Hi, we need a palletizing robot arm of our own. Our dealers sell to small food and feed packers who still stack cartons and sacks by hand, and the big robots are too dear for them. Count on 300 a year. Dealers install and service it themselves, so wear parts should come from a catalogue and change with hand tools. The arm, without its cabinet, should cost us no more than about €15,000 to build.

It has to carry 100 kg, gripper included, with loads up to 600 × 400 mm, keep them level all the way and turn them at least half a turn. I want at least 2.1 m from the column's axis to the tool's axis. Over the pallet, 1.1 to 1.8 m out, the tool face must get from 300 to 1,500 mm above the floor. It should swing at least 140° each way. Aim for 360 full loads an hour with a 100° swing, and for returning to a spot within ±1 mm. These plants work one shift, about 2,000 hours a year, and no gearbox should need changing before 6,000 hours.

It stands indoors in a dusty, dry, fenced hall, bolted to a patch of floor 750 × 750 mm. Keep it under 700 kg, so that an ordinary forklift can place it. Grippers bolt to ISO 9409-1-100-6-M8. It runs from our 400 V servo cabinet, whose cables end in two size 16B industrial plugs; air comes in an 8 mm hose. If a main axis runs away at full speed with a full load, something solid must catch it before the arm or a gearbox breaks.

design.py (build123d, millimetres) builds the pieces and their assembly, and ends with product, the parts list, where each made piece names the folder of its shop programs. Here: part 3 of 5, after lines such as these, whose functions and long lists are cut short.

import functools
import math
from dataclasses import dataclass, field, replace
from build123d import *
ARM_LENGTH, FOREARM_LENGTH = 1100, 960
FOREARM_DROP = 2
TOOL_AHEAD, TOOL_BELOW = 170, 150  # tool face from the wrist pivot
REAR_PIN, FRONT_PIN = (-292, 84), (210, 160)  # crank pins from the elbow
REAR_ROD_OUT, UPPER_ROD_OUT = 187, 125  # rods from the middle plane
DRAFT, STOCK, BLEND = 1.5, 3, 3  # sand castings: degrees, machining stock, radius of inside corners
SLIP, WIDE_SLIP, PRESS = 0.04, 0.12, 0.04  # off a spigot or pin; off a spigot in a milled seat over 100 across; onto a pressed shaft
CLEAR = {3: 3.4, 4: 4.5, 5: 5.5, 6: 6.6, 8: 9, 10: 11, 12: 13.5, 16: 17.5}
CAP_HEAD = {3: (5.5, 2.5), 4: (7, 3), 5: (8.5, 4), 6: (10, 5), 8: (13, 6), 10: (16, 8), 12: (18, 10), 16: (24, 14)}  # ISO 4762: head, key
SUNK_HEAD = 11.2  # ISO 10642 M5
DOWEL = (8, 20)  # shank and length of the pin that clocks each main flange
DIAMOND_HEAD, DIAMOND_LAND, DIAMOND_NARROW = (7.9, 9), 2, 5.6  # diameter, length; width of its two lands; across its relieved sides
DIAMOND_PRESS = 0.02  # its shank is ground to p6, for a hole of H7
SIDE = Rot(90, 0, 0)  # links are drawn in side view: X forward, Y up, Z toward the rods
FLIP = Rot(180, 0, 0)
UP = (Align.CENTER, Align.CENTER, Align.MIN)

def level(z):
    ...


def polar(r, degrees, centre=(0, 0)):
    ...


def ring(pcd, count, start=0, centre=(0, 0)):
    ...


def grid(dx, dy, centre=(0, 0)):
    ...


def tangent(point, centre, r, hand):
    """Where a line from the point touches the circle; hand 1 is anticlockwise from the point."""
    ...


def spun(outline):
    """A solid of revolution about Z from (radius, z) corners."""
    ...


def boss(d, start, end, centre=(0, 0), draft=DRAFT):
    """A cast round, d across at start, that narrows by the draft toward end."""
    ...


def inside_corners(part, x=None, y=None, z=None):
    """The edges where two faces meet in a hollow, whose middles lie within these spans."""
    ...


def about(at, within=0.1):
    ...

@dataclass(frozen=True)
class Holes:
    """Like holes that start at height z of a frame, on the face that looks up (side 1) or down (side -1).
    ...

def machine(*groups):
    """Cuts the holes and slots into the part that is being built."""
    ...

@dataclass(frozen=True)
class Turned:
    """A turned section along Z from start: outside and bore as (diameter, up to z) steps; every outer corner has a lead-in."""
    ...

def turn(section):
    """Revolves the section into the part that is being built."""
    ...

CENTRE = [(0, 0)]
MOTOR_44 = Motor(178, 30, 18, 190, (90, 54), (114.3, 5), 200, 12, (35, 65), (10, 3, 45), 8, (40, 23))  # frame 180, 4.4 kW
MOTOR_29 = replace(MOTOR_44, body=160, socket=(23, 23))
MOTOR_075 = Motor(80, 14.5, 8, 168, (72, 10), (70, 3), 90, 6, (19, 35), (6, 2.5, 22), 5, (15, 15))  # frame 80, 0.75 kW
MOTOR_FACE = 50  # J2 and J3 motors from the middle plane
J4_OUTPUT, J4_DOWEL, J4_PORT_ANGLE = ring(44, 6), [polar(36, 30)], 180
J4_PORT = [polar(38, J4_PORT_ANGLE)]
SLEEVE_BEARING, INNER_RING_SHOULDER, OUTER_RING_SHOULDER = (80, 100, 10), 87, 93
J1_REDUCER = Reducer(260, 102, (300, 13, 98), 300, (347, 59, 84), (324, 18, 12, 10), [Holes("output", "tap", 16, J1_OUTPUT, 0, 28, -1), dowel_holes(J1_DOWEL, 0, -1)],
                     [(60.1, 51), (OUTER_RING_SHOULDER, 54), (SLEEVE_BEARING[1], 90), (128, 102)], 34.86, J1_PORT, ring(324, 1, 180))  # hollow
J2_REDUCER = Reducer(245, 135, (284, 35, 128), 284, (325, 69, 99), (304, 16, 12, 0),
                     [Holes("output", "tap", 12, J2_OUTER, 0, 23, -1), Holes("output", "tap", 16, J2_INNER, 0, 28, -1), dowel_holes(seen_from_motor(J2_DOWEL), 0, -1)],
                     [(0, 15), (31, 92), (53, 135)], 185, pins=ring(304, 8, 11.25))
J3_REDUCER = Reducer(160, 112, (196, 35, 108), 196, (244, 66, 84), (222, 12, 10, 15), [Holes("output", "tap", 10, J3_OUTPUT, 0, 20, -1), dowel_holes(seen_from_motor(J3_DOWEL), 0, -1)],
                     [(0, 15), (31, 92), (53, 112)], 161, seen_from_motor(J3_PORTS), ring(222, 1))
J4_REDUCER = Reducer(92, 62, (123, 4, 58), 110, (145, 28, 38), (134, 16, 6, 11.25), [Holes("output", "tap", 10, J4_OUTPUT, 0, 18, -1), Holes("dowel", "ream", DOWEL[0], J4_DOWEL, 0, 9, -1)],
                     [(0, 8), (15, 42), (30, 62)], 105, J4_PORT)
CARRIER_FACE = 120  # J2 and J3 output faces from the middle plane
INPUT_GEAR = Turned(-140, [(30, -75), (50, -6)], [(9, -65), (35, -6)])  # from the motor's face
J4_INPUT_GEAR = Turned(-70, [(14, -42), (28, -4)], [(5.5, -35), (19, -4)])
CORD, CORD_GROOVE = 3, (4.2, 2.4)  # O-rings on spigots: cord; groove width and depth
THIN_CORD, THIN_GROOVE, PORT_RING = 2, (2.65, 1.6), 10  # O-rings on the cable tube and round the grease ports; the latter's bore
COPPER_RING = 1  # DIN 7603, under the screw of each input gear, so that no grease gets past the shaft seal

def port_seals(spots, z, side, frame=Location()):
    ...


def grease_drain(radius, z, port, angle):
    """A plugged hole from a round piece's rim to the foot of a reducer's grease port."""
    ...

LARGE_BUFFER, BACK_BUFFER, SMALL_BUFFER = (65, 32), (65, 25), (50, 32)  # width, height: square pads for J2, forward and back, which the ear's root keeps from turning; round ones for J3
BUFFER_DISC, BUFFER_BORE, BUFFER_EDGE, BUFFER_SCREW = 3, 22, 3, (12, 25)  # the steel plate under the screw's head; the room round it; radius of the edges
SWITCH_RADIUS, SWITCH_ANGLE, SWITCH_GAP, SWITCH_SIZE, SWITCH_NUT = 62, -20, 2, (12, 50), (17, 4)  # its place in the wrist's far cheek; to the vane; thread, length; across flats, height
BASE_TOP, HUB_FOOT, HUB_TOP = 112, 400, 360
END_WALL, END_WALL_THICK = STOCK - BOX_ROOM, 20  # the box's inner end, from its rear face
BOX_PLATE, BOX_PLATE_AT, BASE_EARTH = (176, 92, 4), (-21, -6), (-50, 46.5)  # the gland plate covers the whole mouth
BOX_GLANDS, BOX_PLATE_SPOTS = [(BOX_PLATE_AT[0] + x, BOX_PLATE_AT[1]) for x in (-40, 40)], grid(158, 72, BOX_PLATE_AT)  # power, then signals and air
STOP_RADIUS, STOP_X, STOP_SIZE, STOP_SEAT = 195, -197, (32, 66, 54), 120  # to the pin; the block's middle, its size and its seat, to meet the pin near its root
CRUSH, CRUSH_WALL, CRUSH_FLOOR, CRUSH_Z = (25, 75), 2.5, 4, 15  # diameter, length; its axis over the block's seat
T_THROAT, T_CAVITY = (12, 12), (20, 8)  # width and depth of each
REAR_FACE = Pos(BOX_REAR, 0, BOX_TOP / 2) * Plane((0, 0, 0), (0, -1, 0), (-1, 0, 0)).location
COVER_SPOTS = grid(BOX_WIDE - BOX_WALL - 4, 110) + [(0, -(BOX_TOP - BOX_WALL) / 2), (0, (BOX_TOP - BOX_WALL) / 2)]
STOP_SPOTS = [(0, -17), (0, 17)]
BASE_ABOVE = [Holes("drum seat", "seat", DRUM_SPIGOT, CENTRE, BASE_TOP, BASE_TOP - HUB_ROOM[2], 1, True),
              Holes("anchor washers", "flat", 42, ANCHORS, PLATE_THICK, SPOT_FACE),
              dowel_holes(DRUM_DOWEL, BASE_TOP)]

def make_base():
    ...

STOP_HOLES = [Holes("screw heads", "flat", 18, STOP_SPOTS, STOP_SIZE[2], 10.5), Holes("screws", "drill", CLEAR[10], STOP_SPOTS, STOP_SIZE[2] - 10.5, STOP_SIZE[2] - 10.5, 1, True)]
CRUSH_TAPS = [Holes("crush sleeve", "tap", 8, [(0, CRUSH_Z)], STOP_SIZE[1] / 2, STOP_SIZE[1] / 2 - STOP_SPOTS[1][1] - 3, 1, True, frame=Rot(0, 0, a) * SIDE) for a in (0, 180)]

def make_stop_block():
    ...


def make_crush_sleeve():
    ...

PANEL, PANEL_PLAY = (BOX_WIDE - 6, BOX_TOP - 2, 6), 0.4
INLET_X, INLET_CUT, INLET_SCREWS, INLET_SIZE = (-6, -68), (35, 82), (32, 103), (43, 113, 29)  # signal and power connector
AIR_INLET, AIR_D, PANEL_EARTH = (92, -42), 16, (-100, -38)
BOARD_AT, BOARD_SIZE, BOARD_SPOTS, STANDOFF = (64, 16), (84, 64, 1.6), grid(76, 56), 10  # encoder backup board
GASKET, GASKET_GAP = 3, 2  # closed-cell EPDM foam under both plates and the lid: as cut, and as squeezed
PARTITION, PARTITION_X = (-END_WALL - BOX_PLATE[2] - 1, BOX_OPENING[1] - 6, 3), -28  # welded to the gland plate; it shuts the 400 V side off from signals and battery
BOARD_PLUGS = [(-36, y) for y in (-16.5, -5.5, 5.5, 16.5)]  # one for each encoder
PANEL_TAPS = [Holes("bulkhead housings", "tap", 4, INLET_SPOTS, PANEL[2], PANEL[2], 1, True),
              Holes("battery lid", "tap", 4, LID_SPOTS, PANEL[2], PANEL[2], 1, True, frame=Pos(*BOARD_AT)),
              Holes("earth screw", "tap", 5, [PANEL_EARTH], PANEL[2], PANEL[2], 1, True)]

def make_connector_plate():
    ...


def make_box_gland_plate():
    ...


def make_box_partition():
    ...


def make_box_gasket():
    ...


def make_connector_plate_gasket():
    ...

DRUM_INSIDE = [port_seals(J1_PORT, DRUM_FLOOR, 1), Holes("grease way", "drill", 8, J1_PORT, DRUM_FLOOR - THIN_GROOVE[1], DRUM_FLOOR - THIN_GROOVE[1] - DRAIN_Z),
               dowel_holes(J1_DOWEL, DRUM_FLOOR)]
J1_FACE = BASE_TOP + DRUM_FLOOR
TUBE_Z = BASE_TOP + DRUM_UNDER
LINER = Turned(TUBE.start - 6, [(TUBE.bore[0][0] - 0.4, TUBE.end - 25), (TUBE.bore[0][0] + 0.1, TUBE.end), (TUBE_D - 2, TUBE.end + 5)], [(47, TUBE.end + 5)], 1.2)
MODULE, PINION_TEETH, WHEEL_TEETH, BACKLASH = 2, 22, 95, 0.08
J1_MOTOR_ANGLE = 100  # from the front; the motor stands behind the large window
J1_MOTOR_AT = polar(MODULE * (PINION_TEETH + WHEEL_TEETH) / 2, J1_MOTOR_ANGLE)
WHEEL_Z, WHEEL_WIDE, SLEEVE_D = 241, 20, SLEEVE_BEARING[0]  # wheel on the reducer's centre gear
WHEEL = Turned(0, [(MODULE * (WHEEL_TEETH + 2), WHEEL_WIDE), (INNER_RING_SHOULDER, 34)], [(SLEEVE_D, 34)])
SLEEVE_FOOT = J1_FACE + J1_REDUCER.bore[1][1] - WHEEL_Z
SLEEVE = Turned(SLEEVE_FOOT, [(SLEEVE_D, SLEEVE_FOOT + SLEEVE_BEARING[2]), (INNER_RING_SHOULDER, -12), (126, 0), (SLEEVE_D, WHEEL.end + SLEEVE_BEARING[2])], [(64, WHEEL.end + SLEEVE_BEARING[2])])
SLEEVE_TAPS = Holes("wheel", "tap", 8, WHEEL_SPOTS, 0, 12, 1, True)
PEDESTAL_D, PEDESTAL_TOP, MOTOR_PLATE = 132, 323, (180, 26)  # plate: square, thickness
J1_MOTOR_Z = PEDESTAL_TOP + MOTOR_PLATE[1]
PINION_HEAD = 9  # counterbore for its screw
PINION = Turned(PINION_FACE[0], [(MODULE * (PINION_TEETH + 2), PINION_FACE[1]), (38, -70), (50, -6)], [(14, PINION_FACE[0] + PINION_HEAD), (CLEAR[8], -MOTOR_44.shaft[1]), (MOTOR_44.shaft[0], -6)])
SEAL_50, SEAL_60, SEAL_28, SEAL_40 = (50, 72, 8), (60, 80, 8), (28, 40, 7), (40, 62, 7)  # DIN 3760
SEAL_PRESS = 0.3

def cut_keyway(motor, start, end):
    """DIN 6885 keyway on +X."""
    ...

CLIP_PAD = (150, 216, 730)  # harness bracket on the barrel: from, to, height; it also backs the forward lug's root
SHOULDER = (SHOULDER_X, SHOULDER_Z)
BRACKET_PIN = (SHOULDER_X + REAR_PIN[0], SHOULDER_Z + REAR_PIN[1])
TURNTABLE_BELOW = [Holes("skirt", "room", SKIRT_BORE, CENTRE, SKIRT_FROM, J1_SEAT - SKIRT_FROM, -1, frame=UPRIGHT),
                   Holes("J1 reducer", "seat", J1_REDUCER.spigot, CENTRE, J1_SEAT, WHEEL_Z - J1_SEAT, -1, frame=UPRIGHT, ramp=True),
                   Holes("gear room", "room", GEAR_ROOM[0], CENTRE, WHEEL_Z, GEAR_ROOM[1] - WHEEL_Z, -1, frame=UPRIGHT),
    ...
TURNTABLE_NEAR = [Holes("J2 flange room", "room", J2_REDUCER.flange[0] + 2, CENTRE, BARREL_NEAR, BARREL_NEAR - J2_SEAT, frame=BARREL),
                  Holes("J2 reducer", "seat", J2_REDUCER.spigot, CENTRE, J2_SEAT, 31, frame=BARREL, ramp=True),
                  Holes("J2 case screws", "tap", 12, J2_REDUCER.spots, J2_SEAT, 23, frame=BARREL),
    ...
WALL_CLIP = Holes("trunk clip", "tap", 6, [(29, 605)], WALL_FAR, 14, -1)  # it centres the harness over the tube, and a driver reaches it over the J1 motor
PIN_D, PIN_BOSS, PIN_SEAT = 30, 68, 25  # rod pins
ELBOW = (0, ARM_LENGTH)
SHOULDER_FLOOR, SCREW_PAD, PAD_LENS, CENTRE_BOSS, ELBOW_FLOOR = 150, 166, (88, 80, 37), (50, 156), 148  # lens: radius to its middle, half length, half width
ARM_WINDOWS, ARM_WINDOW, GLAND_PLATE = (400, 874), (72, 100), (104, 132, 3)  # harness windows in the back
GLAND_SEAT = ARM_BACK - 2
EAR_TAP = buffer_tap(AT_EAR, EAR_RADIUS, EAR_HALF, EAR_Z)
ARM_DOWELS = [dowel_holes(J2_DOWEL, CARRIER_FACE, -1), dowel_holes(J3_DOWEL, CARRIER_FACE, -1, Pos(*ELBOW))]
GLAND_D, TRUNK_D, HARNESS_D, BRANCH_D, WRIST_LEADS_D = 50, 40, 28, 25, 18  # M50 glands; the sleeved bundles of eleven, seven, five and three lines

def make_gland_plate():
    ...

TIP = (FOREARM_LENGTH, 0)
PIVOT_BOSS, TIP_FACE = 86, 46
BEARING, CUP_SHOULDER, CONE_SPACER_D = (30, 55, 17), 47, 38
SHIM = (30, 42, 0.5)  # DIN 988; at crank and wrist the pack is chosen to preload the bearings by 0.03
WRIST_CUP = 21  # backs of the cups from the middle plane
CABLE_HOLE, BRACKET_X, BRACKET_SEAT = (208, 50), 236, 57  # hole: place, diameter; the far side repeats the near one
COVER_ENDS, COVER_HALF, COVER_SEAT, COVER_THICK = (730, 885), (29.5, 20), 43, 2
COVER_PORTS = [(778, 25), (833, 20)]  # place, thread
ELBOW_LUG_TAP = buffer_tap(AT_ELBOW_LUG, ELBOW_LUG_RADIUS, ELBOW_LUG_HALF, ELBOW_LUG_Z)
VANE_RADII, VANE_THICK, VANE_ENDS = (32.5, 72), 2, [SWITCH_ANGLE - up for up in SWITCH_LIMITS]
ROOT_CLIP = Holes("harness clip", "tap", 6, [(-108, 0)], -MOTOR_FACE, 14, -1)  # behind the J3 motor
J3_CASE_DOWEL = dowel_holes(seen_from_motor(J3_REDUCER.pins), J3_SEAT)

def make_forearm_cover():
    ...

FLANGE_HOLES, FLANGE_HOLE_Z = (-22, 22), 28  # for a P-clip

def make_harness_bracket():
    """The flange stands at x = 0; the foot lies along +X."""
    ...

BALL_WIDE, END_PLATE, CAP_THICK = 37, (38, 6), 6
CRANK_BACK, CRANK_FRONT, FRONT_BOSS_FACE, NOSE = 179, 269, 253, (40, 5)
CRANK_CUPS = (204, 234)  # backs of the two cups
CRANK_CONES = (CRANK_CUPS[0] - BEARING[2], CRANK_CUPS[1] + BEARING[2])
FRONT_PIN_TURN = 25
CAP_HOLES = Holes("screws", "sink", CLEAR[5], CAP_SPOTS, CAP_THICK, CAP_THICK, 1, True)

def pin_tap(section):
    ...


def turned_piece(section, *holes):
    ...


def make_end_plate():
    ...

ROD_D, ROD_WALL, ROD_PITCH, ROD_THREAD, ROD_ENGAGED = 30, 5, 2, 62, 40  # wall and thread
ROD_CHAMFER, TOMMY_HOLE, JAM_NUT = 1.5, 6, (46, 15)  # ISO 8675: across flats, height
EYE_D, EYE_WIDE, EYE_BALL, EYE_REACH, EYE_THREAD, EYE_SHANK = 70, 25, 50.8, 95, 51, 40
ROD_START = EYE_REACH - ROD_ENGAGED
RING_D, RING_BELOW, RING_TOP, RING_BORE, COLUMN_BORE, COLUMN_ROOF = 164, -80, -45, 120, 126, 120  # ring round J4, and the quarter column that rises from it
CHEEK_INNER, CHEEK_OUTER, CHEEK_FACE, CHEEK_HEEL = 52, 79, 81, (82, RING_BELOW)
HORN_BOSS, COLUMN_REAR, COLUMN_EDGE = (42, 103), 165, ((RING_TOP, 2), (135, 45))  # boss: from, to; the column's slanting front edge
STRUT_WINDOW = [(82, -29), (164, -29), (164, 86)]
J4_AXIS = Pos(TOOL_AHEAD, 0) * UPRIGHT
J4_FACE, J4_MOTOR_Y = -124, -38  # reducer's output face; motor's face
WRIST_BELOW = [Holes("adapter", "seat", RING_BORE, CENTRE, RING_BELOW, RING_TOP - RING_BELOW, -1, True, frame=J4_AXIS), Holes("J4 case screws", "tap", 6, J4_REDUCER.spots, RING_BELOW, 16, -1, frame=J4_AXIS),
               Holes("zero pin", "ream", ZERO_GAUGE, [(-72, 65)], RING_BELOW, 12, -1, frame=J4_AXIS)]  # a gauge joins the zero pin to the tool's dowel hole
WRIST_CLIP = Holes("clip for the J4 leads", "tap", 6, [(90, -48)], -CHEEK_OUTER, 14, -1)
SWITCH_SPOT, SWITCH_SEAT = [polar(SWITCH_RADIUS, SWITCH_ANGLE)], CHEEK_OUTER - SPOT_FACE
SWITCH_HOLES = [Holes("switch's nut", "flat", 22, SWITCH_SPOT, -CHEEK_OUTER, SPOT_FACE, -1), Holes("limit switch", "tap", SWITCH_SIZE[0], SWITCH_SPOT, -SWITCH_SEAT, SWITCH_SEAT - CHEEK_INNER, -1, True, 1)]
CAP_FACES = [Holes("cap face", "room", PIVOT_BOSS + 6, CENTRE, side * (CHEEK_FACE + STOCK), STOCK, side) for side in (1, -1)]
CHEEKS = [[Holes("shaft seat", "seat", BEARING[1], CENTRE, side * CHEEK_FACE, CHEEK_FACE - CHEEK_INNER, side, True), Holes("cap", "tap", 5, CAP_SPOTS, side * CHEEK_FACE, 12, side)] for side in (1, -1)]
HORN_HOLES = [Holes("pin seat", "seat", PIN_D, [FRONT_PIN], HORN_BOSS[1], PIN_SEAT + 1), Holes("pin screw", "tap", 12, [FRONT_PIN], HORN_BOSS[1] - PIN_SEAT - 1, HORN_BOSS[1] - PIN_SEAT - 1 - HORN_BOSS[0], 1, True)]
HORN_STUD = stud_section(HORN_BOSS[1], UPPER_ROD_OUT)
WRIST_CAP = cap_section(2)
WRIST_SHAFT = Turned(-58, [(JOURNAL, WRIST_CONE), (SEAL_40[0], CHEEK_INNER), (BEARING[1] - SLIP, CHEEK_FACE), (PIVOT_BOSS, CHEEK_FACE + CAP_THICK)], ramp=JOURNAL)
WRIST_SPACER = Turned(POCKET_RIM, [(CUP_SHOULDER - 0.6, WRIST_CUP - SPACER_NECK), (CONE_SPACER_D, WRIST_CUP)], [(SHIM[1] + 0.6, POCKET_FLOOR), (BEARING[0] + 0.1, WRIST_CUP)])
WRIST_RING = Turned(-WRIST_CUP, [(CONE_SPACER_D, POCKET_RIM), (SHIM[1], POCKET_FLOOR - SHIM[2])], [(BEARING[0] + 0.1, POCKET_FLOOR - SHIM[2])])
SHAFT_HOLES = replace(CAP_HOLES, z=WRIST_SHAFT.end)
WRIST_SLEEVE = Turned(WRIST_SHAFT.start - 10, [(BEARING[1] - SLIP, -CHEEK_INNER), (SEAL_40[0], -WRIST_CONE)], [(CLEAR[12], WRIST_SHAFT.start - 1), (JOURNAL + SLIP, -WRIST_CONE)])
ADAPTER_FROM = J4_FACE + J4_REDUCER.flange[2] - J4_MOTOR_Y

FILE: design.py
# Joins the J4 motor and reducer into one cartridge
ADAPTER = Turned(ADAPTER_FROM, [(J4_REDUCER.flange[0], RING_BELOW - J4_MOTOR_Y), (RING_BORE - WIDE_SLIP, 0)], [(J4_REDUCER.spigot, -23), (32, -11.5), (SEAL_28[1], -4), (MOTOR_075.pilot[0], 0)], ramp=J4_REDUCER.spigot)
ADAPTER_HOLES = [Holes("case screws", "drill", CLEAR[6], J4_REDUCER.spots, ADAPTER_FROM, RING_BELOW - J4_MOTOR_Y - ADAPTER_FROM, -1, True), Holes("motor screws", "tap", 6, MOTOR_075.spots, 0, 14)]
J4_FILL = Holes("grease filler", "tap", 10, [(48, 0)], 0, -ADAPTER.bore[0][1], 1, True, 1)  # in front of the motor
FLANGE_THICK = J4_FACE + TOOL_BELOW
FLANGE = Turned(0, [(125, FLANGE_THICK + 3)], [(63, 6), (0, FLANGE_THICK), (J4_REDUCER.carrier, FLANGE_THICK + 3)])  # tool face: ISO 9409-1-100-6-M8
FLANGE_HEADS = 16.5
FLANGE_FIXING = Holes("carrier screws", "drill", CLEAR[10], J4_OUTPUT, FLANGE_HEADS, FLANGE_THICK - FLANGE_HEADS, -1, True)
FLANGE_DOWEL = Holes("carrier dowel", "ream", DOWEL[0], J4_DOWEL, FLANGE_THICK, 12)
FLANGE_DRAIN_Z = 15  # old grease leaves through the carrier to a plug in the flange's rim
FLANGE_DRAIN = grease_drain(FLANGE.outside[0][0] / 2, FLANGE_DRAIN_Z, J4_PORT, J4_PORT_ANGLE)
FLANGE_INSIDE = [port_seals(J4_PORT, FLANGE_THICK, 1), Holes("grease way", "drill", 6, J4_PORT, FLANGE_THICK - THIN_GROOVE[1], FLANGE_THICK - THIN_GROOVE[1] - FLANGE_DRAIN_Z), FLANGE_DOWEL]
FLANGE_DRILLING = [Holes("screw heads", "flat", 18, J4_OUTPUT, 6, FLANGE_HEADS - 6, -1), FLANGE_FIXING, Holes("tool screws", "tap", 8, ring(100, 6, 30), 0, 14, -1), Holes("tool dowel", "ream", 8, [(50, 0)], 0, 10, -1)]


@functools.cache
def wrist_casting():
    r, low = PIVOT_BOSS / 2 - 1, RING_BELOW - STOCK
    heel, toe = (CHEEK_HEEL[0] + 6, low), (TOOL_AHEAD, low)
    with BuildPart(mode=Mode.PRIVATE) as column:
        add(J4_AXIS * boss(RING_D, RING_TOP, FRONT_PIN[1], draft=0))
        with BuildSketch(Plane.YZ.offset(COLUMN_REAR)):
            Polygon(*COLUMN_EDGE, (FRONT_PIN[1], COLUMN_EDGE[1][1] + 2), (FRONT_PIN[1], 100), (RING_TOP, 100), align=None)
        extrude(amount=RING_D, dir=(1, 0, 0), mode=Mode.INTERSECT)
    with BuildPart() as wrist:
        with BuildSketch(level(CHEEK_INNER)):  # the near cheek carries the horn
            Polygon((0, 0), tangent(heel, (0, 0), r, -1), heel, toe, (TOOL_AHEAD, 100), FRONT_PIN, polar(PIN_BOSS / 2 - 2, 135, FRONT_PIN), align=None)
        extrude(amount=CHEEK_OUTER - CHEEK_INNER, taper=DRAFT)
        with BuildSketch(level(-CHEEK_INNER)):
            rest = (TOOL_AHEAD - 30, RING_TOP - 1)
            Polygon(tangent(heel, (0, 0), r, -1), heel, toe, (TOOL_AHEAD, rest[1]), rest, tangent(rest, (0, 0), r, 1), align=None)
        extrude(amount=CHEEK_INNER - CHEEK_OUTER, taper=DRAFT)
        add(J4_AXIS * boss(RING_D, low, RING_TOP, draft=0))
        add(column.part)
        with BuildSketch(level(CHEEK_OUTER + 4)) as window:
            Polygon(*STRUT_WINDOW, align=None)
            fillet(window.vertices().group_by(Axis.Y)[0], 16)
            fillet(window.vertices().sort_by(Axis.Y)[-1], 4)
        extrude(amount=CHEEK_INNER - CHEEK_OUTER - 5, taper=DRAFT, mode=Mode.SUBTRACT)
        add([J4_AXIS * boss(COLUMN_BORE, RING_TOP, COLUMN_ROOF, draft=0), J4_AXIS * boss(RING_BORE - 2 * STOCK, low, RING_TOP, draft=0)], mode=Mode.SUBTRACT)
        for side in (1, -1):
            add(boss(PIVOT_BOSS + 1, side * CHEEK_INNER, side * (CHEEK_FACE + STOCK)))
        add(boss(PIN_BOSS + 1, HORN_BOSS[0], HORN_BOSS[1] + STOCK, FRONT_PIN, 1.1))
        fillet(inside_corners(wrist.part, about(COLUMN_REAR), (0, 100), about(CHEEK_OUTER)), 2)
        fillet(inside_corners(wrist.part, y=about(COLUMN_ROOF)), BLEND)
    return wrist.part


def make_wrist_housing():
    with BuildPart() as wrist:
        add(wrist_casting())
        split(bisect_by=Plane.XZ.offset(-RING_BELOW), keep=Keep.BOTTOM)
        split(bisect_by=level(HORN_BOSS[1]), keep=Keep.BOTTOM)
        machine(*CAP_FACES, *WRIST_BELOW, *CHEEKS[0], *CHEEKS[1], *HORN_HOLES, WRIST_CLIP, *SWITCH_HOLES)
    return wrist.part


def make_horn_pin():
    return turned_piece(HORN_STUD)


def make_wrist_cap():
    return turned_piece(WRIST_CAP, CAP_HOLES)


def make_wrist_shaft():
    return turned_piece(WRIST_SHAFT, SHAFT_HOLES, pin_tap(WRIST_SHAFT))


def make_wrist_sleeve():
    return turned_piece(WRIST_SLEEVE)


def make_wrist_spacer():
    return turned_piece(WRIST_SPACER)


def make_wrist_ring():
    return turned_piece(WRIST_RING)


def make_j4_adapter():
    return turned_piece(ADAPTER, *ADAPTER_HOLES, J4_FILL)


def make_tool_flange():
    return turned_piece(FLANGE, *FLANGE_DRILLING, *FLANGE_INSIDE, FLANGE_DRAIN)


# ---------------------------------------------------------------- bought parts
def make_motor_frame(motor):
    half, bore = motor.square / 2, motor.square * 0.62
    with BuildPart() as frame:
        with BuildSketch() as flange:
            Rectangle(motor.square, motor.square)
            chamfer(flange.vertices(), motor.notch * 0.4)
            with Locations(*motor.spots):
                Circle(CLEAR[motor.screw] / 2, mode=Mode.SUBTRACT)
        extrude(amount=motor.flange)
        with BuildSketch(level(motor.flange)) as stator:
            Rectangle(motor.square, motor.square)
            with GridLocations(motor.square, motor.square, 2, 2):
                RectangleRounded(2 * motor.notch, 2 * motor.notch, motor.notch / 4, mode=Mode.SUBTRACT)
            with Locations(*[(x, way * half * k) for x in (-half, half) for way in (-1, 1) for k in (0.3, 0.42, 0.54)]):  # cooling grooves
                Rectangle(half * 0.12, half * 0.06, mode=Mode.SUBTRACT)
        extrude(amount=motor.body - motor.flange)
        Cylinder((motor.pilot[0] - SLIP) / 2, motor.pilot[1], align=(Align.CENTER, Align.CENTER, Align.MAX))
        for at, d in motor.sockets:
            with Locations(at):
                Cylinder(d / 2, d / 2, align=UP)
        add(spun([(0, -motor.pilot[1]), (motor.shaft[0] / 2 + 0.03, -motor.pilot[1]), (motor.shaft[0] / 2 + 0.03, motor.flange), (bore / 2, motor.flange), (bore / 2, motor.body), (0, motor.body)]), mode=Mode.SUBTRACT)
    return frame.part


def make_motor_rotor(motor):
    (d, long), (wide, high, key) = motor.shaft, motor.key
    core = motor.body * 0.68
    with BuildPart() as rotor:
        turn(Turned(-long, [(d, motor.flange + 0.2), (motor.square * 0.62 - 1.5, core), (d * 0.7, motor.body + motor.encoder[1] / 2)]))
        with BuildSketch(Plane.YZ.offset(d / 2 - high)):  # key to DIN 6885
            with Locations((0, -8 - key / 2)):
                SlotOverall(key, wide, rotation=90)
        extrude(amount=2 * high)
        machine(motor.end_hole)
    return rotor.part


def make_motor_brake(motor):
    with BuildPart() as brake:
        turn(Turned(motor.body * 0.68 + 0.2, [(motor.square * 0.62, motor.body)], [(motor.shaft[0] * 0.7 + 0.06, motor.body)]))
    return brake.part


def make_motor_encoder(motor):
    d, long = motor.encoder
    with BuildPart() as encoder:
        turn(Turned(motor.body, [(d, motor.body + long)], [(motor.shaft[0] * 0.7 + 1, motor.body + long / 2 + 1), (0, motor.body + long)], 2))
    return encoder.part


def plug_mouth(d):
    """Where the cable leaves an angle plug of this thread, from its socket's foot."""
    return Vector(2.3 * d, 0, 1.05 * d)


def make_angle_plug(d):
    """A keyed circular plug, angled toward +X."""
    mouth = plug_mouth(d)
    with BuildPart() as plug:
        Cylinder(d * 0.62, d * 1.6, align=UP)
        chamfer(plug.edges().group_by(Axis.Z)[-1], 2)
        with BuildSketch(Plane.YZ):
            with Locations((0, mouth.Z)):
                Circle(d * 0.48)
        extrude(amount=mouth.X)
        Cylinder(d / 2, d / 2, align=UP, mode=Mode.SUBTRACT)
    return plug.part


def race_heights(reducer):
    return reducer.case[1] + 4, reducer.case[2] - 4 - reducer.race[1]


def make_reducer_case(reducer):
    (d, low, high), (flange, flange_low, flange_high) = reducer.case, reducer.flange
    (front, rear), (thick, wide) = race_heights(reducer), reducer.race
    seat = reducer.carrier + 2 * thick
    with BuildPart() as case:
        turn(Turned(low, [(d, flange_low), (flange, flange_high), (reducer.spigot - SLIP, reducer.seal_z - CORD_GROOVE[0] / 2), (reducer.seal_bore, reducer.seal_z + CORD_GROOVE[0] / 2), (reducer.spigot - SLIP, high)],
                    [(seat, front + wide), (reducer.carrier + 1, rear), (seat, high)], 0.3))
        machine(Holes("case screws", "drill", CLEAR[reducer.bolts[2]], reducer.spots, flange_high, flange_high - flange_low, 1, True))
        if reducer.pins:
            machine(Holes("dowels", "ream", DOWEL[0], reducer.pins, flange_high, flange_high - flange_low, 1, True))
    return case.part


def make_reducer_carrier(reducer):
    """The output carrier, with the crankshafts, planet gears and cycloidal discs that it holds."""
    with BuildPart() as carrier:
        turn(Turned(0, [(reducer.carrier - SLIP, reducer.length)], reducer.bore))
        add([Pos(0, 0, z) * spun([(reducer.carrier / 2 - 1, 0), (reducer.carrier / 2 + 1.5, 0), (reducer.carrier / 2 + 1.5, 3), (reducer.carrier / 2 - 1, 3)])
             for z in (race_heights(reducer)[0] - 3.05, race_heights(reducer)[1] + reducer.race[1] + 0.05)])
        machine(*reducer.output)
        if reducer.ports:
            machine(Holes("grease ways", "drill", 8, reducer.ports, 0, reducer.length, -1, True))
    return carrier.part


def make_main_bearing(reducer):
    thick, wide = reducer.race
    return turned_piece(Turned(0, [(reducer.carrier + 2 * thick, wide)], [(reducer.carrier + 0.02, wide)]))


def make_input_gear(section, motor):
    with BuildPart() as gear:
        turn(section)
        cut_keyway(motor, -10 - motor.key[2], section.end)
    return gear.part


def make_centre_gear():
    return turned_piece(SLEEVE, SLEEVE_TAPS)


def make_o_ring(bore, cord=CORD):
    with BuildPart() as o_ring:
        Torus((bore + cord) / 2, cord / 2)
    return o_ring.part

def make_shaft_seal(size):
    """DIN 3760 A, rubber on a steel ring, with the standard's press allowance outside: the air side lies on z = 0."""
    r, h, w = size[0] / 2, (size[1] + SEAL_PRESS - size[0]) / 2, size[2]
    case = [(0.93, 0), (1, 0.1), (1, 0.9), (0.93, 1), (0.76, 1), (0.72, 0.95), (0.72, 0.28)]
    lip = [(0.3, 0.28), (0.25, 0.42), (0.3, 0.56), (0.4, 0.66), (0.36, 0.88), (0.23, 0.95), (0, 0.72), (0.2, 0.28), (0.22, 0)]
    with BuildPart() as seal:
        add(spun([(r + a * h, b * w) for a, b in case] + [(r + a * w, b * w) for a, b in lip]))
    return seal.part


RACEWAY = (22.1, 25.8, 13)  # 32006: outer raceway's radii, and the outer ring's width


def make_taper_outer():
    """The ring's back lies on z = 0."""
    with BuildPart() as cup:
        add(spun([(RACEWAY[0], 0), (BEARING[1] / 2 - 1, 0), (BEARING[1] / 2, 1), (BEARING[1] / 2, RACEWAY[2]), (RACEWAY[1], RACEWAY[2])]))
    return cup.part


def make_taper_inner():
    """The inner ring with its caged rollers."""
    slope = (RACEWAY[1] - RACEWAY[0]) / RACEWAY[2]
    with BuildPart() as cone:
        add(spun([(BEARING[0] / 2, 0), (18, 0), (18, 2), (RACEWAY[0] + 2 * slope - 0.04, 2), (RACEWAY[0] + 13 * slope - 0.04, 13), (21.5, 14.5), (21.5, BEARING[2]), (BEARING[0] / 2 + 1, BEARING[2]), (BEARING[0] / 2, BEARING[2] - 1)]))
    return cone.part


def make_sleeve_bearing(inner):
    """61816: the inner ring with its balls, or the outer ring."""
    bore, outside, wide = SLEEVE_BEARING
    track = outside / 2 - 3
    with BuildPart() as half:
        if inner:
            add(spun([(bore / 2, 0), (bore / 2 + 3.5, 0), (bore / 2 + 3.5, 2), (track, 3), (track + 1, wide / 2), (track, wide - 3), (bore / 2 + 3.5, wide - 2), (bore / 2 + 3.5, wide), (bore / 2, wide)]))
        else:
            add(spun([(track + 0.04, 0), (outside / 2, 0), (outside / 2, wide), (track + 0.04, wide), (track + 0.04, wide - 3), (track + 1.04, wide / 2), (track + 0.04, 3)]))
    return half.part


def make_rod_end():
    """The ball's bore runs along Z; the shank points to +X."""
    with BuildPart() as eye:
        Sphere(EYE_D / 2)
        Box(EYE_D, EYE_D, EYE_WIDE, mode=Mode.INTERSECT)
        with BuildSketch(Plane.YZ.offset(EYE_BALL / 2 - 2)):
            Circle(EYE_SHANK / 2)
        extrude(amount=EYE_REACH - EYE_BALL / 2 + 2)
        with BuildSketch(Plane.YZ.offset(EYE_REACH)):
            Circle(ROD_D / 2)
        extrude(amount=-EYE_THREAD, mode=Mode.SUBTRACT)
        Sphere(EYE_BALL / 2 + 0.03, mode=Mode.SUBTRACT)
    return eye.part


def make_rod_end_ball():
    with BuildPart() as ball:
        Sphere(EYE_BALL / 2)
        Box(EYE_BALL, EYE_BALL, BALL_WIDE, mode=Mode.INTERSECT)
        Cylinder(PIN_D / 2, BALL_WIDE, mode=Mode.SUBTRACT)
    return ball.part


def cut_socket(key, top, deep):
    with BuildSketch(level(top)) as socket:
        RegularPolygon(key / 2, 6, major_radius=False)
    extrude(socket.sketch, -deep, mode=Mode.SUBTRACT)


@functools.cache
def make_cap_screw(d, long):
    head, key = CAP_HEAD[d]
    tip = min(0.6, d / 10)
    with BuildPart() as screw:
        add(spun([(0, -long), (d / 2 - tip, -long), (d / 2, tip - long), (d / 2, 0), (head / 2, 0), (head / 2, 0.9 * d), (head / 2 - 0.09 * d, d), (0, d)]))
        cut_socket(key, d, 0.55 * d)
    return screw.part


def make_sunk_screw(long):
    with BuildPart() as screw:
        add(spun([(0, -long), (2, -long), (2.5, 0.5 - long), (2.5, 2.5 - SUNK_HEAD / 2), (SUNK_HEAD / 2, 0), (0, 0)]))
        cut_socket(3, 0, 2)
    return screw.part


def make_button_screw(long):
    with BuildPart() as screw:
        add(spun([(0, -long), (1.6, -long), (2, 0.4 - long), (2, 0), (3.8, 0), (3.8, 0.35), (3.1, 1.4), (1.6, 2.2), (0, 2.2)]))
        cut_socket(2.5, 2.2, 1.3)
    return screw.part


def make_nut(d, flats, high):
    with BuildPart() as nut:
        with BuildSketch():
            RegularPolygon(flats / 2, 6, major_radius=False)
            Circle(d / 2, mode=Mode.SUBTRACT)
        extrude(amount=high)
    return nut.part


def make_lock_nut():
    """ISO 7040 M6."""
    with BuildPart() as nut:
        add(make_nut(6, 10, 5.2))
        add(spun([(3, 5.2), (4.7, 5.2), (4.7, 6.3), (4, 7), (3, 7)]))
    return nut.part


def make_jam_nut():
    flats, high = JAM_NUT
    with BuildPart() as nut:
        add(make_nut(ROD_D, flats, high))
        add(spun([(0, 0), (flats / 2 - 0.5, 0), (flats * 0.6, 3), (flats * 0.6, high - 3), (flats / 2 - 0.5, high), (0, high)]), mode=Mode.INTERSECT)
    return nut.part


T_NUT = (18, 7, 11.7, 14)  # DIN 508 M10 x 12: the foot's square and height, the tenon's width, the whole height


def make_t_nut():
    """Its shoulders lie on z = 0; it slides along Y."""
    square, foot, tenon, high = T_NUT
    with BuildPart() as nut:
        Box(square, square, foot, align=(Align.CENTER, Align.CENTER, Align.MAX))
        chamfer(nut.edges().group_by(Axis.Z)[0].filter_by(Axis.Y), 2)
        Box(tenon, square, high - foot, align=UP)
        Cylinder(5, high, mode=Mode.SUBTRACT)
    return nut.part


def make_buffer(size, square=False):
    """Polyurethane cast on a steel plate, which lies on z = 0 and takes the screw."""
    wide, high = size
    with BuildPart() as buffer:
        if square:
            Box(wide, wide, high, align=UP)
        else:
            Cylinder(wide / 2, high, align=UP)
        fillet(buffer.edges().group_by(Axis.Z)[-1], BUFFER_EDGE)
        machine(Holes("head", "flat", BUFFER_BORE, CENTRE, high, high - BUFFER_DISC), Holes("screw", "drill", CLEAR[BUFFER_SCREW[0]], CENTRE, BUFFER_DISC, BUFFER_DISC, 1, True))
    return buffer.part


def make_limit_switch():
    """Its sensing face lies on z = 0."""
    d, long = SWITCH_SIZE
    return turned_piece(Turned(0, [(d, long - 8), (d - 2, long)]))


def make_dowel(d, long):
    return turned_piece(Turned(0, [(d, long)], edge=d / 10))


def make_diamond_pin():
    """The round shank stands on z = 0; the head's lands look along Y."""
    (d, long), (head, high) = DOWEL, DIAMOND_HEAD
    crest = math.sqrt(head**2 - DIAMOND_LAND**2) / 2
    with BuildPart() as pin:
        turn(Turned(0, [(d + DIAMOND_PRESS, long - high), (head, long)], edge=d / 10))
        with BuildSketch(level(long - high)):
            Polygon((DIAMOND_NARROW / 2, 0), (DIAMOND_LAND / 2, crest), (d, crest), (d, -crest), (DIAMOND_LAND / 2, -crest), align=None)
            mirror(about=Plane.YZ)
        extrude(amount=high, dir=(0, 0, 1), mode=Mode.SUBTRACT)
    return pin.part


def make_grease_plug():
    """DIN 906 M10 x 1."""
    with BuildPart() as plug:
        turn(Turned(-8, [(10, 0)]))
        cut_socket(5, 0, 4)
    return plug.part


def make_flat_ring(bore, outside, thick):
    with BuildPart() as washer:
        with BuildSketch():
            Circle(outside / 2)
            Circle(bore / 2, mode=Mode.SUBTRACT)
        extrude(amount=thick)
    return washer.part


def clip_screw(d):
    """From a P-clip's bundle to its screw."""
    return d / 2 + 9


def make_p_clip(d):
    """The bundle runs along Y; the screw's hole is at the origin and the legs lie on z = 0."""
    with BuildPart() as clip:
        with BuildSketch(Plane.XZ):
            with Locations((clip_screw(d), d / 2 + 2.5)):
                Circle(d / 2 + 2.5)
            with Locations((-7, 0)):
                Rectangle(clip_screw(d) + 7, 2, align=(Align.MIN, Align.MIN))
            with Locations((clip_screw(d), d / 2 + 2.5)):
                Circle(d / 2, mode=Mode.SUBTRACT)
        extrude(amount=7.5, both=True)
        Cylinder(3.2, 4, mode=Mode.SUBTRACT)
    return clip.part


GLANDS = {50: (10, 55, 39, 35), 25: (8, 29, 27, 17), 20: (7, 24, 24, 13)}  # brass cable glands: thread length, across flats, height, bore


def make_gland(d):
    thread, flats, high, bore = GLANDS[d]
    with BuildPart() as gland:
        turn(Turned(-thread, [(d, 0), (flats - 1, high)], [(bore, high)], 0.7))
        add([make_nut(d, flats, 0.24 * high), Pos(0, 0, 0.28 * high) * make_nut(d, flats, 0.36 * high)])
    return gland.part


def make_inlet():
    """A 16B bulkhead housing with its insert, which reaches through the plate."""
    with BuildPart() as inlet:
        with BuildSketch():
            RectangleRounded(*INLET_SIZE[:2], 4)
            with Locations(*grid(*INLET_SCREWS)):
                Circle(CLEAR[4] / 2, mode=Mode.SUBTRACT)
        extrude(amount=4)
        with BuildSketch(level(4)):
            RectangleRounded(INLET_SIZE[0], 93, 4)
            RectangleRounded(34, 84, 2, mode=Mode.SUBTRACT)
        extrude(amount=INLET_SIZE[2] - 4)
        with BuildSketch(level(-INLET_DEEP)):
            Rectangle(INLET_CUT[0] - 2, INLET_CUT[1] - 4)
        extrude(amount=INLET_DEEP + 18)
    return inlet.part


INLET_DEEP, FITTING_DEEP, FITTING_THREAD = 18, 22, 12
HOSE_WAY, SOCKET_WAY = [(8, -14), (6, -8), (8, 1.5)], [(0, -8), (12, 1.5)]  # a union takes 8 mm hose at both ends
LOCK_NUT = {16: (19, 2.8), 20: (24, 3), 25: (30, 3.5), 50: (60, 5)}  # across flats, height


def make_panel_fitting(d, bore):
    """A socket or hose union that a lock nut holds in a sheet, whose face is z = 0."""
    return turned_piece(Turned(-FITTING_DEEP, [(d - 4, -FITTING_THREAD), (d, 0), (d + 4, 1.5)], bore, 0.3))


def make_standoff():
    with BuildPart() as standoff:
        with BuildSketch():
            RegularPolygon(2.75, 6, major_radius=False)
        extrude(amount=STANDOFF)
        Cylinder(1.5, 6, align=(Align.CENTER, Align.CENTER, Align.MAX))
        machine(STANDOFF_TAP)
    return standoff.part


STANDOFF_TAP = Holes("board", "tap", 3, CENTRE, STANDOFF, 6)


LOCK_WASHER = (5.3, 10, 0.6)  # DIN 6798 A, pressed flat; one on each side of an earth terminal
TERMINAL = (9.5, 1, 21.8, 6.7)  # ring and its thickness; the sleeve's end from the screw, and its diameter


def make_lock_washer():
    with BuildPart() as washer:
        add(make_flat_ring(*LOCK_WASHER))
        with PolarLocations(LOCK_WASHER[1] / 2, 12):
            Box(2.4, 0.5, 2, mode=Mode.SUBTRACT)
    return washer.part


def make_ring_terminal():
    eye, thick, reach, sleeve = TERMINAL
    with BuildPart() as terminal:
        with BuildSketch():
            Circle(eye / 2)
            Rectangle(10, 4, align=(Align.MIN, Align.CENTER))
            Circle(LOCK_WASHER[0] / 2, mode=Mode.SUBTRACT)
        extrude(amount=thick)
        with BuildSketch(Plane.YZ.offset(reach)):
            with Locations((0, sleeve / 2 - 0.5)):
                Circle(sleeve / 2)
        extrude(amount=-13.5)
    return terminal.part


# ---------------------------------------------------------------- where the links stand
ON_TABLE = SIDE
ON_ARM = SIDE * Pos(*SHOULDER)
ON_CRANK = ON_ARM * Pos(*ELBOW)
ON_FOREARM = ON_CRANK * Rot(0, 0, -FOREARM_DROP)
ON_WRIST = ON_FOREARM * Pos(*TIP) * Rot(0, 0, FOREARM_DROP)
ON_BRACKET = SIDE * Pos(*BRACKET_PIN)
ON_REAR_ROD = ON_BRACKET * Pos(0, 0, REAR_ROD_OUT) * Rot(0, 0, 90)
ON_UPPER_ROD = ON_CRANK * Pos(*FRONT_PIN, UPPER_ROD_OUT) * Rot(0, 0, -FOREARM_DROP)
ALONG_ROD = Pos(ROD_START, 0, 0) * Rot(0, 90, 0)
AT_DRUM, AT_J1, AT_WHEEL = Pos(0, 0, BASE_TOP), Pos(0, 0, J1_FACE), Pos(0, 0, WHEEL_Z)
AT_CENTRE_BEARINGS = [AT_WHEEL * Pos(0, 0, z) for z in (WHEEL.end, SLEEVE_FOOT)]
WHEEL_TURN = Rot(0, 0, J1_MOTOR_ANGLE + 180 / WHEEL_TEETH)
AT_PLATE = Pos(*J1_MOTOR_AT, PEDESTAL_TOP)
AT_M1 = Pos(*J1_MOTOR_AT, J1_MOTOR_Z)
AT_PINION = Pos(*J1_MOTOR_AT, J1_MOTOR_Z) * Rot(0, 0, J1_MOTOR_ANGLE + 180)
TOWARD_MOTOR = Rot(0, 180, 0)
AT_J2, AT_M2 = ON_ARM * Pos(0, 0, CARRIER_FACE) * TOWARD_MOTOR, ON_ARM * Pos(0, 0, -MOTOR_FACE) * TOWARD_MOTOR * Rot(0, 0, -90)
AT_J3, AT_J3_CASE = (link * Pos(0, 0, CARRIER_FACE) * TOWARD_MOTOR for link in (ON_CRANK, ON_FOREARM))
AT_M3 = ON_FOREARM * Pos(0, 0, -MOTOR_FACE) * TOWARD_MOTOR
AT_J4, AT_M4, AT_TOOL = (ON_WRIST * J4_AXIS * Pos(0, 0, z) for z in (J4_FACE, J4_MOTOR_Y, -TOOL_BELOW))
AT_AXLE = ON_CRANK * Pos(0, 0, ELBOW_FLOOR)
AT_PANEL, AT_END_WALL = REAR_FACE * Pos(0, 0, GASKET_GAP), REAR_FACE * Pos(0, 0, END_WALL)
AT_LID, AT_BOX_PLATE = AT_PANEL * Pos(*BOARD_AT, PANEL[2] + GASKET_GAP), AT_END_WALL * Pos(0, 0, GASKET_GAP)
AT_PARTITION = AT_BOX_PLATE * Pos(PARTITION_X - PARTITION[2] / 2, 0, BOX_PLATE[2] + PARTITION[0] / 2) * Rot(0, 90, 0)
AT_BOARD = AT_LID * Pos(0, 0, -STANDOFF) * FLIP
AT_EARTHS = [AT_PANEL * Pos(*PANEL_EARTH) * FLIP * Rot(0, 0, -90), AT_END_WALL * Pos(*BASE_EARTH) * Rot(0, 0, 180)]
AT_STOP = Pos(STOP_X, 0, STOP_SEAT)
AT_CRUSH = [AT_STOP * holes.places()[0] for holes in CRUSH_TAPS]
AT_BUFFERS = [link * place for link, tap in ((ON_ARM, EAR_TAP), (ON_FOREARM, ELBOW_LUG_TAP)) for place in (tap.places(-tap.depth)[0] * FLIP, tap.places()[0])]  # J2 forward and back, J3 folded and stretched
AT_VANE = ON_FOREARM * Pos(*TIP, -TIP_FACE - VANE_THICK)
AT_SWITCH, AT_SWITCH_NUT = (ON_WRIST * Pos(*SWITCH_SPOT[0], -z) * FLIP for z in (TIP_FACE + VANE_THICK + SWITCH_GAP, SWITCH_SEAT))
AT_GLANDS = [ON_ARM * Pos(0, t, GLAND_SEAT) * FLIP for t in ARM_WINDOWS] + [AT_BOX_PLATE * Pos(*spot) * Rot(0, 0, 90) for spot in BOX_GLANDS]
ON_GLAND_PLATES = [at * Pos(0, 0, thick) for at, thick in zip(AT_GLANDS, 2 * [GLAND_PLATE[2]] + 2 * [BOX_PLATE[2]])]
AT_GEAR_ENDS = [AT_PINION * Pos(0, 0, PINION.start + PINION_HEAD) * FLIP, *(at * Pos(0, 0, gear.start) * FLIP for at, gear in ((AT_M2, INPUT_GEAR), (AT_M3, INPUT_GEAR), (AT_M4, J4_INPUT_GEAR)))]
FOREARM_SIDES = [ON_FOREARM, ON_FOREARM * FLIP]
AT_COVERS = [side * Pos(0, 0, COVER_SEAT + COVER_THICK) for side in FOREARM_SIDES]
AT_BRACKETS = [side * Pos(BRACKET_X, 0, BRACKET_SEAT) for side in FOREARM_SIDES] + [Pos(CLIP_PAD[0], 0, CLIP_PAD[2])]
WRIST_SIDES = [ON_WRIST, ON_WRIST * FLIP]
AT_CRANK_BEARINGS = [ON_CRANK * Pos(0, 0, CRANK_CUPS[0]) * FLIP, ON_CRANK * Pos(0, 0, CRANK_CUPS[1])]
AT_WRIST_BEARINGS = [side * Pos(0, 0, WRIST_CUP) for side in WRIST_SIDES]
SEAL_OUT = BEARING[2] + 0.5 + SEAL_40[2]  # a pivot seal's air side, from the back of its cup
AT_REAR_PIN = ON_CRANK * Pos(*REAR_PIN, CRANK_FRONT)
AT_FRONT_PIN = ON_CRANK * Pos(*FRONT_PIN, FRONT_BOSS_FACE) * Rot(0, 0, FRONT_PIN_TURN)
AT_EYES = [ON_REAR_ROD, ON_REAR_ROD * Pos(ARM_LENGTH, 0) * TOWARD_MOTOR, ON_UPPER_ROD * Pos(FOREARM_LENGTH, 0) * Rot(0, 0, 180), ON_UPPER_ROD * FLIP]  # bracket, crank rear, horn, crank front
AT_END_PLATES = [eye * Pos(0, 0, BALL_WIDE / 2) for eye in AT_EYES] + [ON_CRANK * Pos(0, 0, CRANK_CONES[1])]
PLUGS = [(at * socket * Rot(0, 0, swing), d) for at, motor, swing in ((AT_M1, MOTOR_44, 180), (AT_M2, MOTOR_44, 180), (AT_M3, MOTOR_29, 0), (AT_M4, MOTOR_075, 180)) for socket, d in motor.sockets]
ON_FLANGE = Pos(0, 0, FLANGE_HOLE_Z) * Plane((0, 0, 0), (0, -1, 0), (-1, 0, 0)).location
AT_CLIPS = [ON_TABLE * Pos(*WALL_CLIP.spots[0], WALL_CLIP.z) * TOWARD_MOTOR, *(AT_BRACKETS[k] * Pos(0, FLANGE_HOLES[1], 0) * ON_FLANGE for k in (2, 1)),
            ON_FOREARM * Pos(*ROOT_CLIP.spots[0], ROOT_CLIP.z) * TOWARD_MOTOR, ON_WRIST * Pos(*WRIST_CLIP.spots[0], WRIST_CLIP.z) * TOWARD_MOTOR * Rot(0, 0, 45)]  # wall, barrel, forearm's bracket and root, wrist
CLIP_SIZES = [TRUNK_D, HARNESS_D, BRANCH_D, HARNESS_D, WRIST_LEADS_D]


def on(link, holes, lift=0):
    return [link * place for place in holes.places(lift)]


def along_radius(link, holes):
    """The floor of each hole, with X along the radius of its circle."""
    return [place * Rot(0, 0, holes.side * math.degrees(math.atan2(y, x))) for place, (x, y) in zip(on(link, holes, -holes.depth), holes.spots)]


def spots_at(link, spots, z, side=1):
    return on(link, Holes("", "drill", 1, spots, z, 1, side))


# ---------------------------------------------------------------- harness
X, Y, Z = Vector(1, 0, 0), Vector(0, 1, 0), Vector(0, 0, 1)
CABLE_D = {"J1 power": 14, "J2 power": 14, "J3 power": 12, "J4 power": 10, "air": 8, "limit": 4}  # the others are 7
# Each line's place in its bundle. All eleven form one trunk on the J1 axis, free from the bend in the base to the clip on the wall: 165 degrees in 0.5 m
TRUNK_LANES = {"J1 power": (-8.5, 7.5), "J2 power": (5.5, 9.5), "J3 power": (2, -3.5), "J4 power": (13, 0), "J1 encoder": (-14.5, -1.5), "J2 encoder": (-7.5, -4),
               "J3 encoder": (-9.5, -11.5), "J4 encoder": (-3, -14.5), "air": (5, -13.5), "tool": (11.5, -9), "limit": (15.5, 8.5)}
POWER_LANES = {"J1 power": (-8, 2.5), "J2 power": (6, 6.5), "J3 power": (-2, -9.5), "J4 power": (9, -5.5)}
SIGNAL_LANES = dict(zip(("J1 encoder", "J3 encoder", "J4 encoder", "air", "tool", "J2 encoder"), ring(18, 6, 150))) | {"limit": (0, 0)}
ARM_LANES = {"J3 power": (-5, 5.5), "J4 power": (6.5, 5), "J3 encoder": (-9.5, -3.5), "J4 encoder": (-4.5, -9), "air": (3.5, -8.5), "tool": (9.5, -3), "limit": (0, -2)}
TOOL_LANES = dict(zip(("J4 power", "J4 encoder", "air", "tool"), ring(14.4, 4, 45))) | {"limit": (0, 0)}
WRIST_LANES = {"J4 power": (3.5, 0), "J4 encoder": (-5, 0), "limit": (-2, 6)}
PORT_LANES = {"J4 power": 0, "J4 encoder": 2, "limit": -4}  # the last two share a gland
PINS = {"J1 power": 16, "J3 power": 0, "J2 power": -16, "J4 power": -31, "J1 encoder": 14, "J3 encoder": 3, "J2 encoder": -8, "J4 encoder": -19, "tool": -29, "limit": -36}  # heights in the connectors


def station(body, place, point=(0, 0, 0), way=Z):
    """A point on a cable's way, and its heading there, given in a piece's own frame."""
    start = (place * Pos(point)).position
    return body, start, ((place * Pos(Vector(point) + Vector(way))).position - start).normalized()


def lane(stations, offset, across):
    """One cable of a bundle: its offset is carried along the bundle without twist."""
    out, last = [], stations[0][2]
    for body, point, way in stations:
        if last.cross(way).length > 1e-6:
            across = across.rotate(Axis((0, 0, 0), last.cross(way)), last.get_angle(way))
        out.append((body, point + across * offset[0] + way.cross(across) * offset[1], way))
        last = way
    return out


def run(body, *points):
    return [(body, Vector(point), Vector(way).normalized()) for point, way in points]


def into_plug(body, k):
    at, d = PLUGS[k]
    return [station(body, at, plug_mouth(d), -X)]


def in_clip(body, k, way=1):
    d = CLIP_SIZES[k]
    return [station(body, AT_CLIPS[k], (clip_screw(d), way * y, d / 2 + 2.5), Y * way) for y in (-9, 9)]


def in_gland(body, at, d, way):
    """Through a gland whose sheet's outer face is z = 0; way 1 leads outward."""
    thread, _, high, _ = GLANDS[d]
    return [station(body, at, (0, 0, z), Z * way) for z in (-thread - 1, high + 1)[::way]]


def harness():
    bend = 55
    into_arm, out_of_arm, power_gland, signal_gland = (in_gland(body, at, GLAND_D, way) for at, body, way in zip(ON_GLAND_PLATES, ("lower arm", "lower arm", "base", "base"), (-1, 1, -1, -1)))
    mouth = TUBE_Z + LINER.start
    trunk = run("base", ((-bend, 0, mouth - bend), X), ((0, 0, mouth), Z)) + in_clip("turntable", 0)
    up_arm = (run("turntable", ((66, -1, 674), (1, 0, 0.35))) + in_clip("turntable", 1) + run("turntable", ((108, -5, 950), Z))
              + run("lower arm", ((148, -12, 1125), X), ((190, -14, 1040), -Z), ((218, -20, 962), (0.6, -0.3, -0.7))) + into_arm
              + [station("lower arm", ON_ARM, (0, t, 177), Y) for t in (ARM_WINDOWS[0] + bend, ARM_WINDOWS[1] - bend)] + out_of_arm
              + run("lower arm", ((196, -8, 1392), (-0.8, 0.5, -0.35)), ((105, 50, 1335), (-0.9, 0.4, -0.1))) + run("forearm", ((40, 80, 1410), Z), ((85, 72, 1535), (0.45, 0, 0.9))) + in_clip("forearm", 3))
    over_motor = (run("forearm", ((205, 80, 1738), X), ((340, 100, 1738), (0.9, 0.4, 0)), ((440, 172, 1680), (0.6, 0.1, -0.8))) + in_clip("forearm", 2, -1)
                  + [station("forearm", ON_FOREARM, point, way) for point, way in (((217, -1, -47), Z), ((265, 0, 0), X), ((700, 0, 0), X))])
    round_wrist = [station("wrist", ON_WRIST, (-15, -75, -140), (0.95, -0.2, 0.25))] + in_clip("wrist", 4)
    (large, _), (small, _) = COVER_PORTS

    def out_of_port(name, x, d):
        y = PORT_LANES[name]
        return ([station("forearm", ON_FOREARM, (x - 38, y, -2), X)] + in_gland("forearm", AT_COVERS[1] * Pos(x, -y), d, 1) + [station("forearm", ON_FOREARM, (x + 45, y - 20, -135), (1, -0.5, -0.2))]
                + lane(round_wrist, WRIST_LANES[name], -Z))

    def up_to_plug(rise, k):
        return [station("wrist", ON_WRIST, (98, rise, -72), (0, 1, 0.25))] + into_plug("wrist", k)

    def into_port(x, y):
        return [station("forearm", ON_FOREARM, point, way) for point, way in (((x - 34, y, -10), X), ((x, 0, COVER_SEAT + COVER_THICK - FITTING_DEEP), Z))]

    ends = {"J1 power": run("turntable", ((-35, 60, 690), (-0.5, 0.8, 0.3)), ((-120, 180, 650), (-0.5, 0.6, -0.6)), ((-172, 246, 505), -Z)) + into_plug("turntable", 0),
            "J1 encoder": run("turntable", ((-45, 40, 660), (-0.6, 0.8, 0.1)), ((-90, 165, 635), (-0.3, 0.8, -0.5)), ((-112, 228, 550), -Z)) + into_plug("turntable", 1),
            "J2 power": run("turntable", ((18, 50, 700), (0.3, 0.7, 0.65)), ((85, 130, 712), (0.65, 0.45, -0.6))) + into_plug("turntable", 2),
            "J2 encoder": run("turntable", ((-8, 45, 715), (0, 0.8, 0.6)), ((100, 200, 690), (0.65, 0.4, -0.65))) + into_plug("turntable", 3),
            "J3 power": run("forearm", ((128, 100, 1712), (0.35, 0.6, 0.7))) + into_plug("forearm", 4),
            "J3 encoder": run("forearm", ((120, 125, 1722), (0.2, 0.9, 0.4))) + into_plug("forearm", 5),
            "J4 power": out_of_port("J4 power", *COVER_PORTS[0]) + up_to_plug(38, 6), "J4 encoder": out_of_port("J4 encoder", *COVER_PORTS[1]) + up_to_plug(72, 7),
            "limit": out_of_port("limit", *COVER_PORTS[1]) + [station("wrist", ON_WRIST, (92, 6, -128), (-0.6, 0.1, -0.8)), station("wrist", AT_SWITCH, (0, 0, SWITCH_SIZE[1]), -Z)],
            "tool": into_port(large, 10), "air": into_port(small, -10)}
    back = PANEL[2] - INLET_DEEP
    cables = []
    for name, end in ends.items():
        power = name in POWER_LANES
        way = [station("base", AT_PANEL, (*AIR_INLET, PANEL[2] - FITTING_DEEP) if name == "air" else (INLET_X[power], PINS[name], back), -Z)]
        if name == "air":
            way.append(station("base", AT_PANEL, (58, -28, -44), (-0.9, 0.4, 0)))
        way += lane(power_gland if power else signal_gland, (POWER_LANES | SIGNAL_LANES)[name], -Z) + lane(trunk, TRUNK_LANES[name], -Z)
        if name in ARM_LANES:
            way += lane(up_arm, ARM_LANES[name], Vector(0.1, 0, -1).normalized())
        if name in TOOL_LANES:
            way += lane(over_motor, TOOL_LANES[name], -Z)
        cables.append((CABLE_D.get(name, 7), "blue rubber" if name == "air" else "black rubber", way + end))
    for k, (x, y) in enumerate(BOARD_PLUGS[::-1]):  # battery pairs to the encoder pins, with a loop that lets the lid come away
        loop = station("base", AT_PANEL, (16, 6 * k + 31, -84), -X)
        cables.append((2.5, "red rubber", [station("base", AT_BOARD, (x, y, BOARD_SIZE[2])), loop, station("base", AT_PANEL, (INLET_X[0], 5 * k + 22, back))]))
    for at, bow, x in zip(AT_EARTHS, (station("base", AT_PANEL, (-92, 16, -36), (0.4, 0.9, -0.1)), station("base", AT_PANEL, (-92, 44, -88))), (-10, 10)):
        cables.append((4, "green rubber", [station("base", at, (TERMINAL[2], 0, TERMINAL[3] / 2), X), bow, station("base", AT_PANEL, (INLET_X[1] + x / 2 + 4, 33, back))]))
    return [{"d": d, "finish": finish, "through": [[body, list(point), list(heading)] for body, point, heading in way]} for d, finish, way in cables]


if __name__ == "__main__":
    cap_screw, sunk_screw = make_cap_screw, make_sunk_screw(16)
    frame_44, rotor_44, brake_44, encoder_44 = (make(MOTOR_44) for make in (make_motor_frame, make_motor_rotor, make_motor_brake, make_motor_encoder))
    input_gear, (large_plug, plug, small_plug) = make_input_gear(INPUT_GEAR, MOTOR_44), (make_angle_plug(d) for d in (*MOTOR_44.socket, MOTOR_075.socket[0]))
    j1_race, j2_race, j3_race, j4_race = (make_main_bearing(r) for r in (J1_REDUCER, J2_REDUCER, J3_REDUCER, J4_REDUCER))
    taper_outer, taper_inner, rod_end, ball, end_plate = make_taper_outer(), make_taper_inner(), make_rod_end(), make_rod_end_ball(), make_end_plate()
    centre_inner, centre_outer = make_sleeve_bearing(True), make_sleeve_bearing(False)
    motor_seal, pivot_seal, grease_plug, dowel, diamond_pin = make_shaft_seal(SEAL_50), make_shaft_seal(SEAL_40), make_grease_plug(), make_dowel(10, 30), make_diamond_pin()
    cover, bracket, gland_plate, gland, gland_nut = make_forearm_cover(), make_harness_bracket(), make_gland_plate(), make_gland(GLAND_D), make_nut(GLAND_D, *LOCK_NUT[GLAND_D])
    inlet, standoff, t_nut, jam_nut, small_buffer, crush_sleeve = make_inlet(), make_standoff(), make_t_nut(), make_jam_nut(), make_buffer(SMALL_BUFFER), make_crush_sleeve()
    cover_screw, clip, clip_nut = make_button_screw(10), make_p_clip(HARNESS_D), make_lock_nut()
    terminal, lock_washer, port_ring = make_ring_terminal(), make_lock_washer(), make_o_ring(PORT_RING, THIN_CORD)
    shim, copper_ring = make_flat_ring(SHIM[0] + 0.1, SHIM[1] - 0.2, SHIM[2]), make_flat_ring(8.2, 12, COPPER_RING)
    large_nut, small_nut = (make_nut(d, *LOCK_NUT[d]) for _, d in COVER_PORTS)
    UNDER_TERMINAL, ON_TERMINAL = Pos(0, 0, LOCK_WASHER[2]), Pos(0, 0, LOCK_WASHER[2] + TERMINAL[1])
    (large_x, large_d), (small_x, small_d) = COVER_PORTS
    SEAL_DEEP = MOTOR_44.pilot[1] + 1.5
    SQUEEZED, AGAINST_EYE, IN_PIVOT = Pos(0, 0, (GASKET_GAP - GASKET) / 2), Pos(EYE_REACH, 0, 0) * Rot(0, 90, 0), Pos(0, 0, SEAL_OUT) * FLIP

    CLOCKED = [(Pos(), BASE_ABOVE[-1]), (AT_DRUM, DRUM_INSIDE[-1]), (ON_TABLE, TURNTABLE_BELOW[-1]), (ON_TABLE, TURNTABLE_NEAR[-1]), *((ON_ARM, holes) for holes in ARM_DOWELS),
               (ON_FOREARM, J3_CASE_DOWEL), (AT_TOOL, FLANGE_DOWEL)]
    assembly = Compound(children=[
        Pos() * make_base(),  # Base-1
        AT_STOP * make_stop_block(),  # Stop block-1
        *[p * cap_screw(10, 60) for p in on(AT_STOP, STOP_HOLES[1])],  # Stop block screw
        *[p * t_nut for p in spots_at(AT_STOP, STOP_SPOTS, -T_THROAT[1])],  # T-nut
        *[at * crush_sleeve for at in AT_CRUSH],  # Crush sleeve
        *[at * Pos(0, 0, CRUSH_FLOOR) * cap_screw(8, 12) for at in AT_CRUSH],  # Crush sleeve screw
        AT_END_WALL * SQUEEZED * make_box_gasket(),  # Box gasket-1
        AT_BOX_PLATE * make_box_gland_plate(),  # Box gland plate-1
        AT_PARTITION * make_box_partition(),  # Box partition-1
        *[p * cap_screw(6, 16) for p in spots_at(AT_BOX_PLATE, BOX_PLATE_SPOTS, BOX_PLATE[2])],  # Box gland plate screw
        REAR_FACE * SQUEEZED * make_connector_plate_gasket(),  # Connector plate gasket-1
        AT_PANEL * make_connector_plate(),  # Connector plate-1
        *[p * cap_screw(6, 20) for p in spots_at(AT_PANEL, COVER_SPOTS, PANEL[2])],  # Connector plate screw
        AT_PANEL * Pos(INLET_X[0], 0, PANEL[2]) * inlet,  # Signal connector-1
        AT_PANEL * Pos(INLET_X[1], 0, PANEL[2]) * inlet,  # Power connector-1
        *[p * cap_screw(4, 10) for p in on(AT_PANEL, PANEL_TAPS[0], 4)],  # Connector screw
        AT_PANEL * Pos(*AIR_INLET, PANEL[2]) * make_panel_fitting(AIR_D, HOSE_WAY),  # Air inlet-1
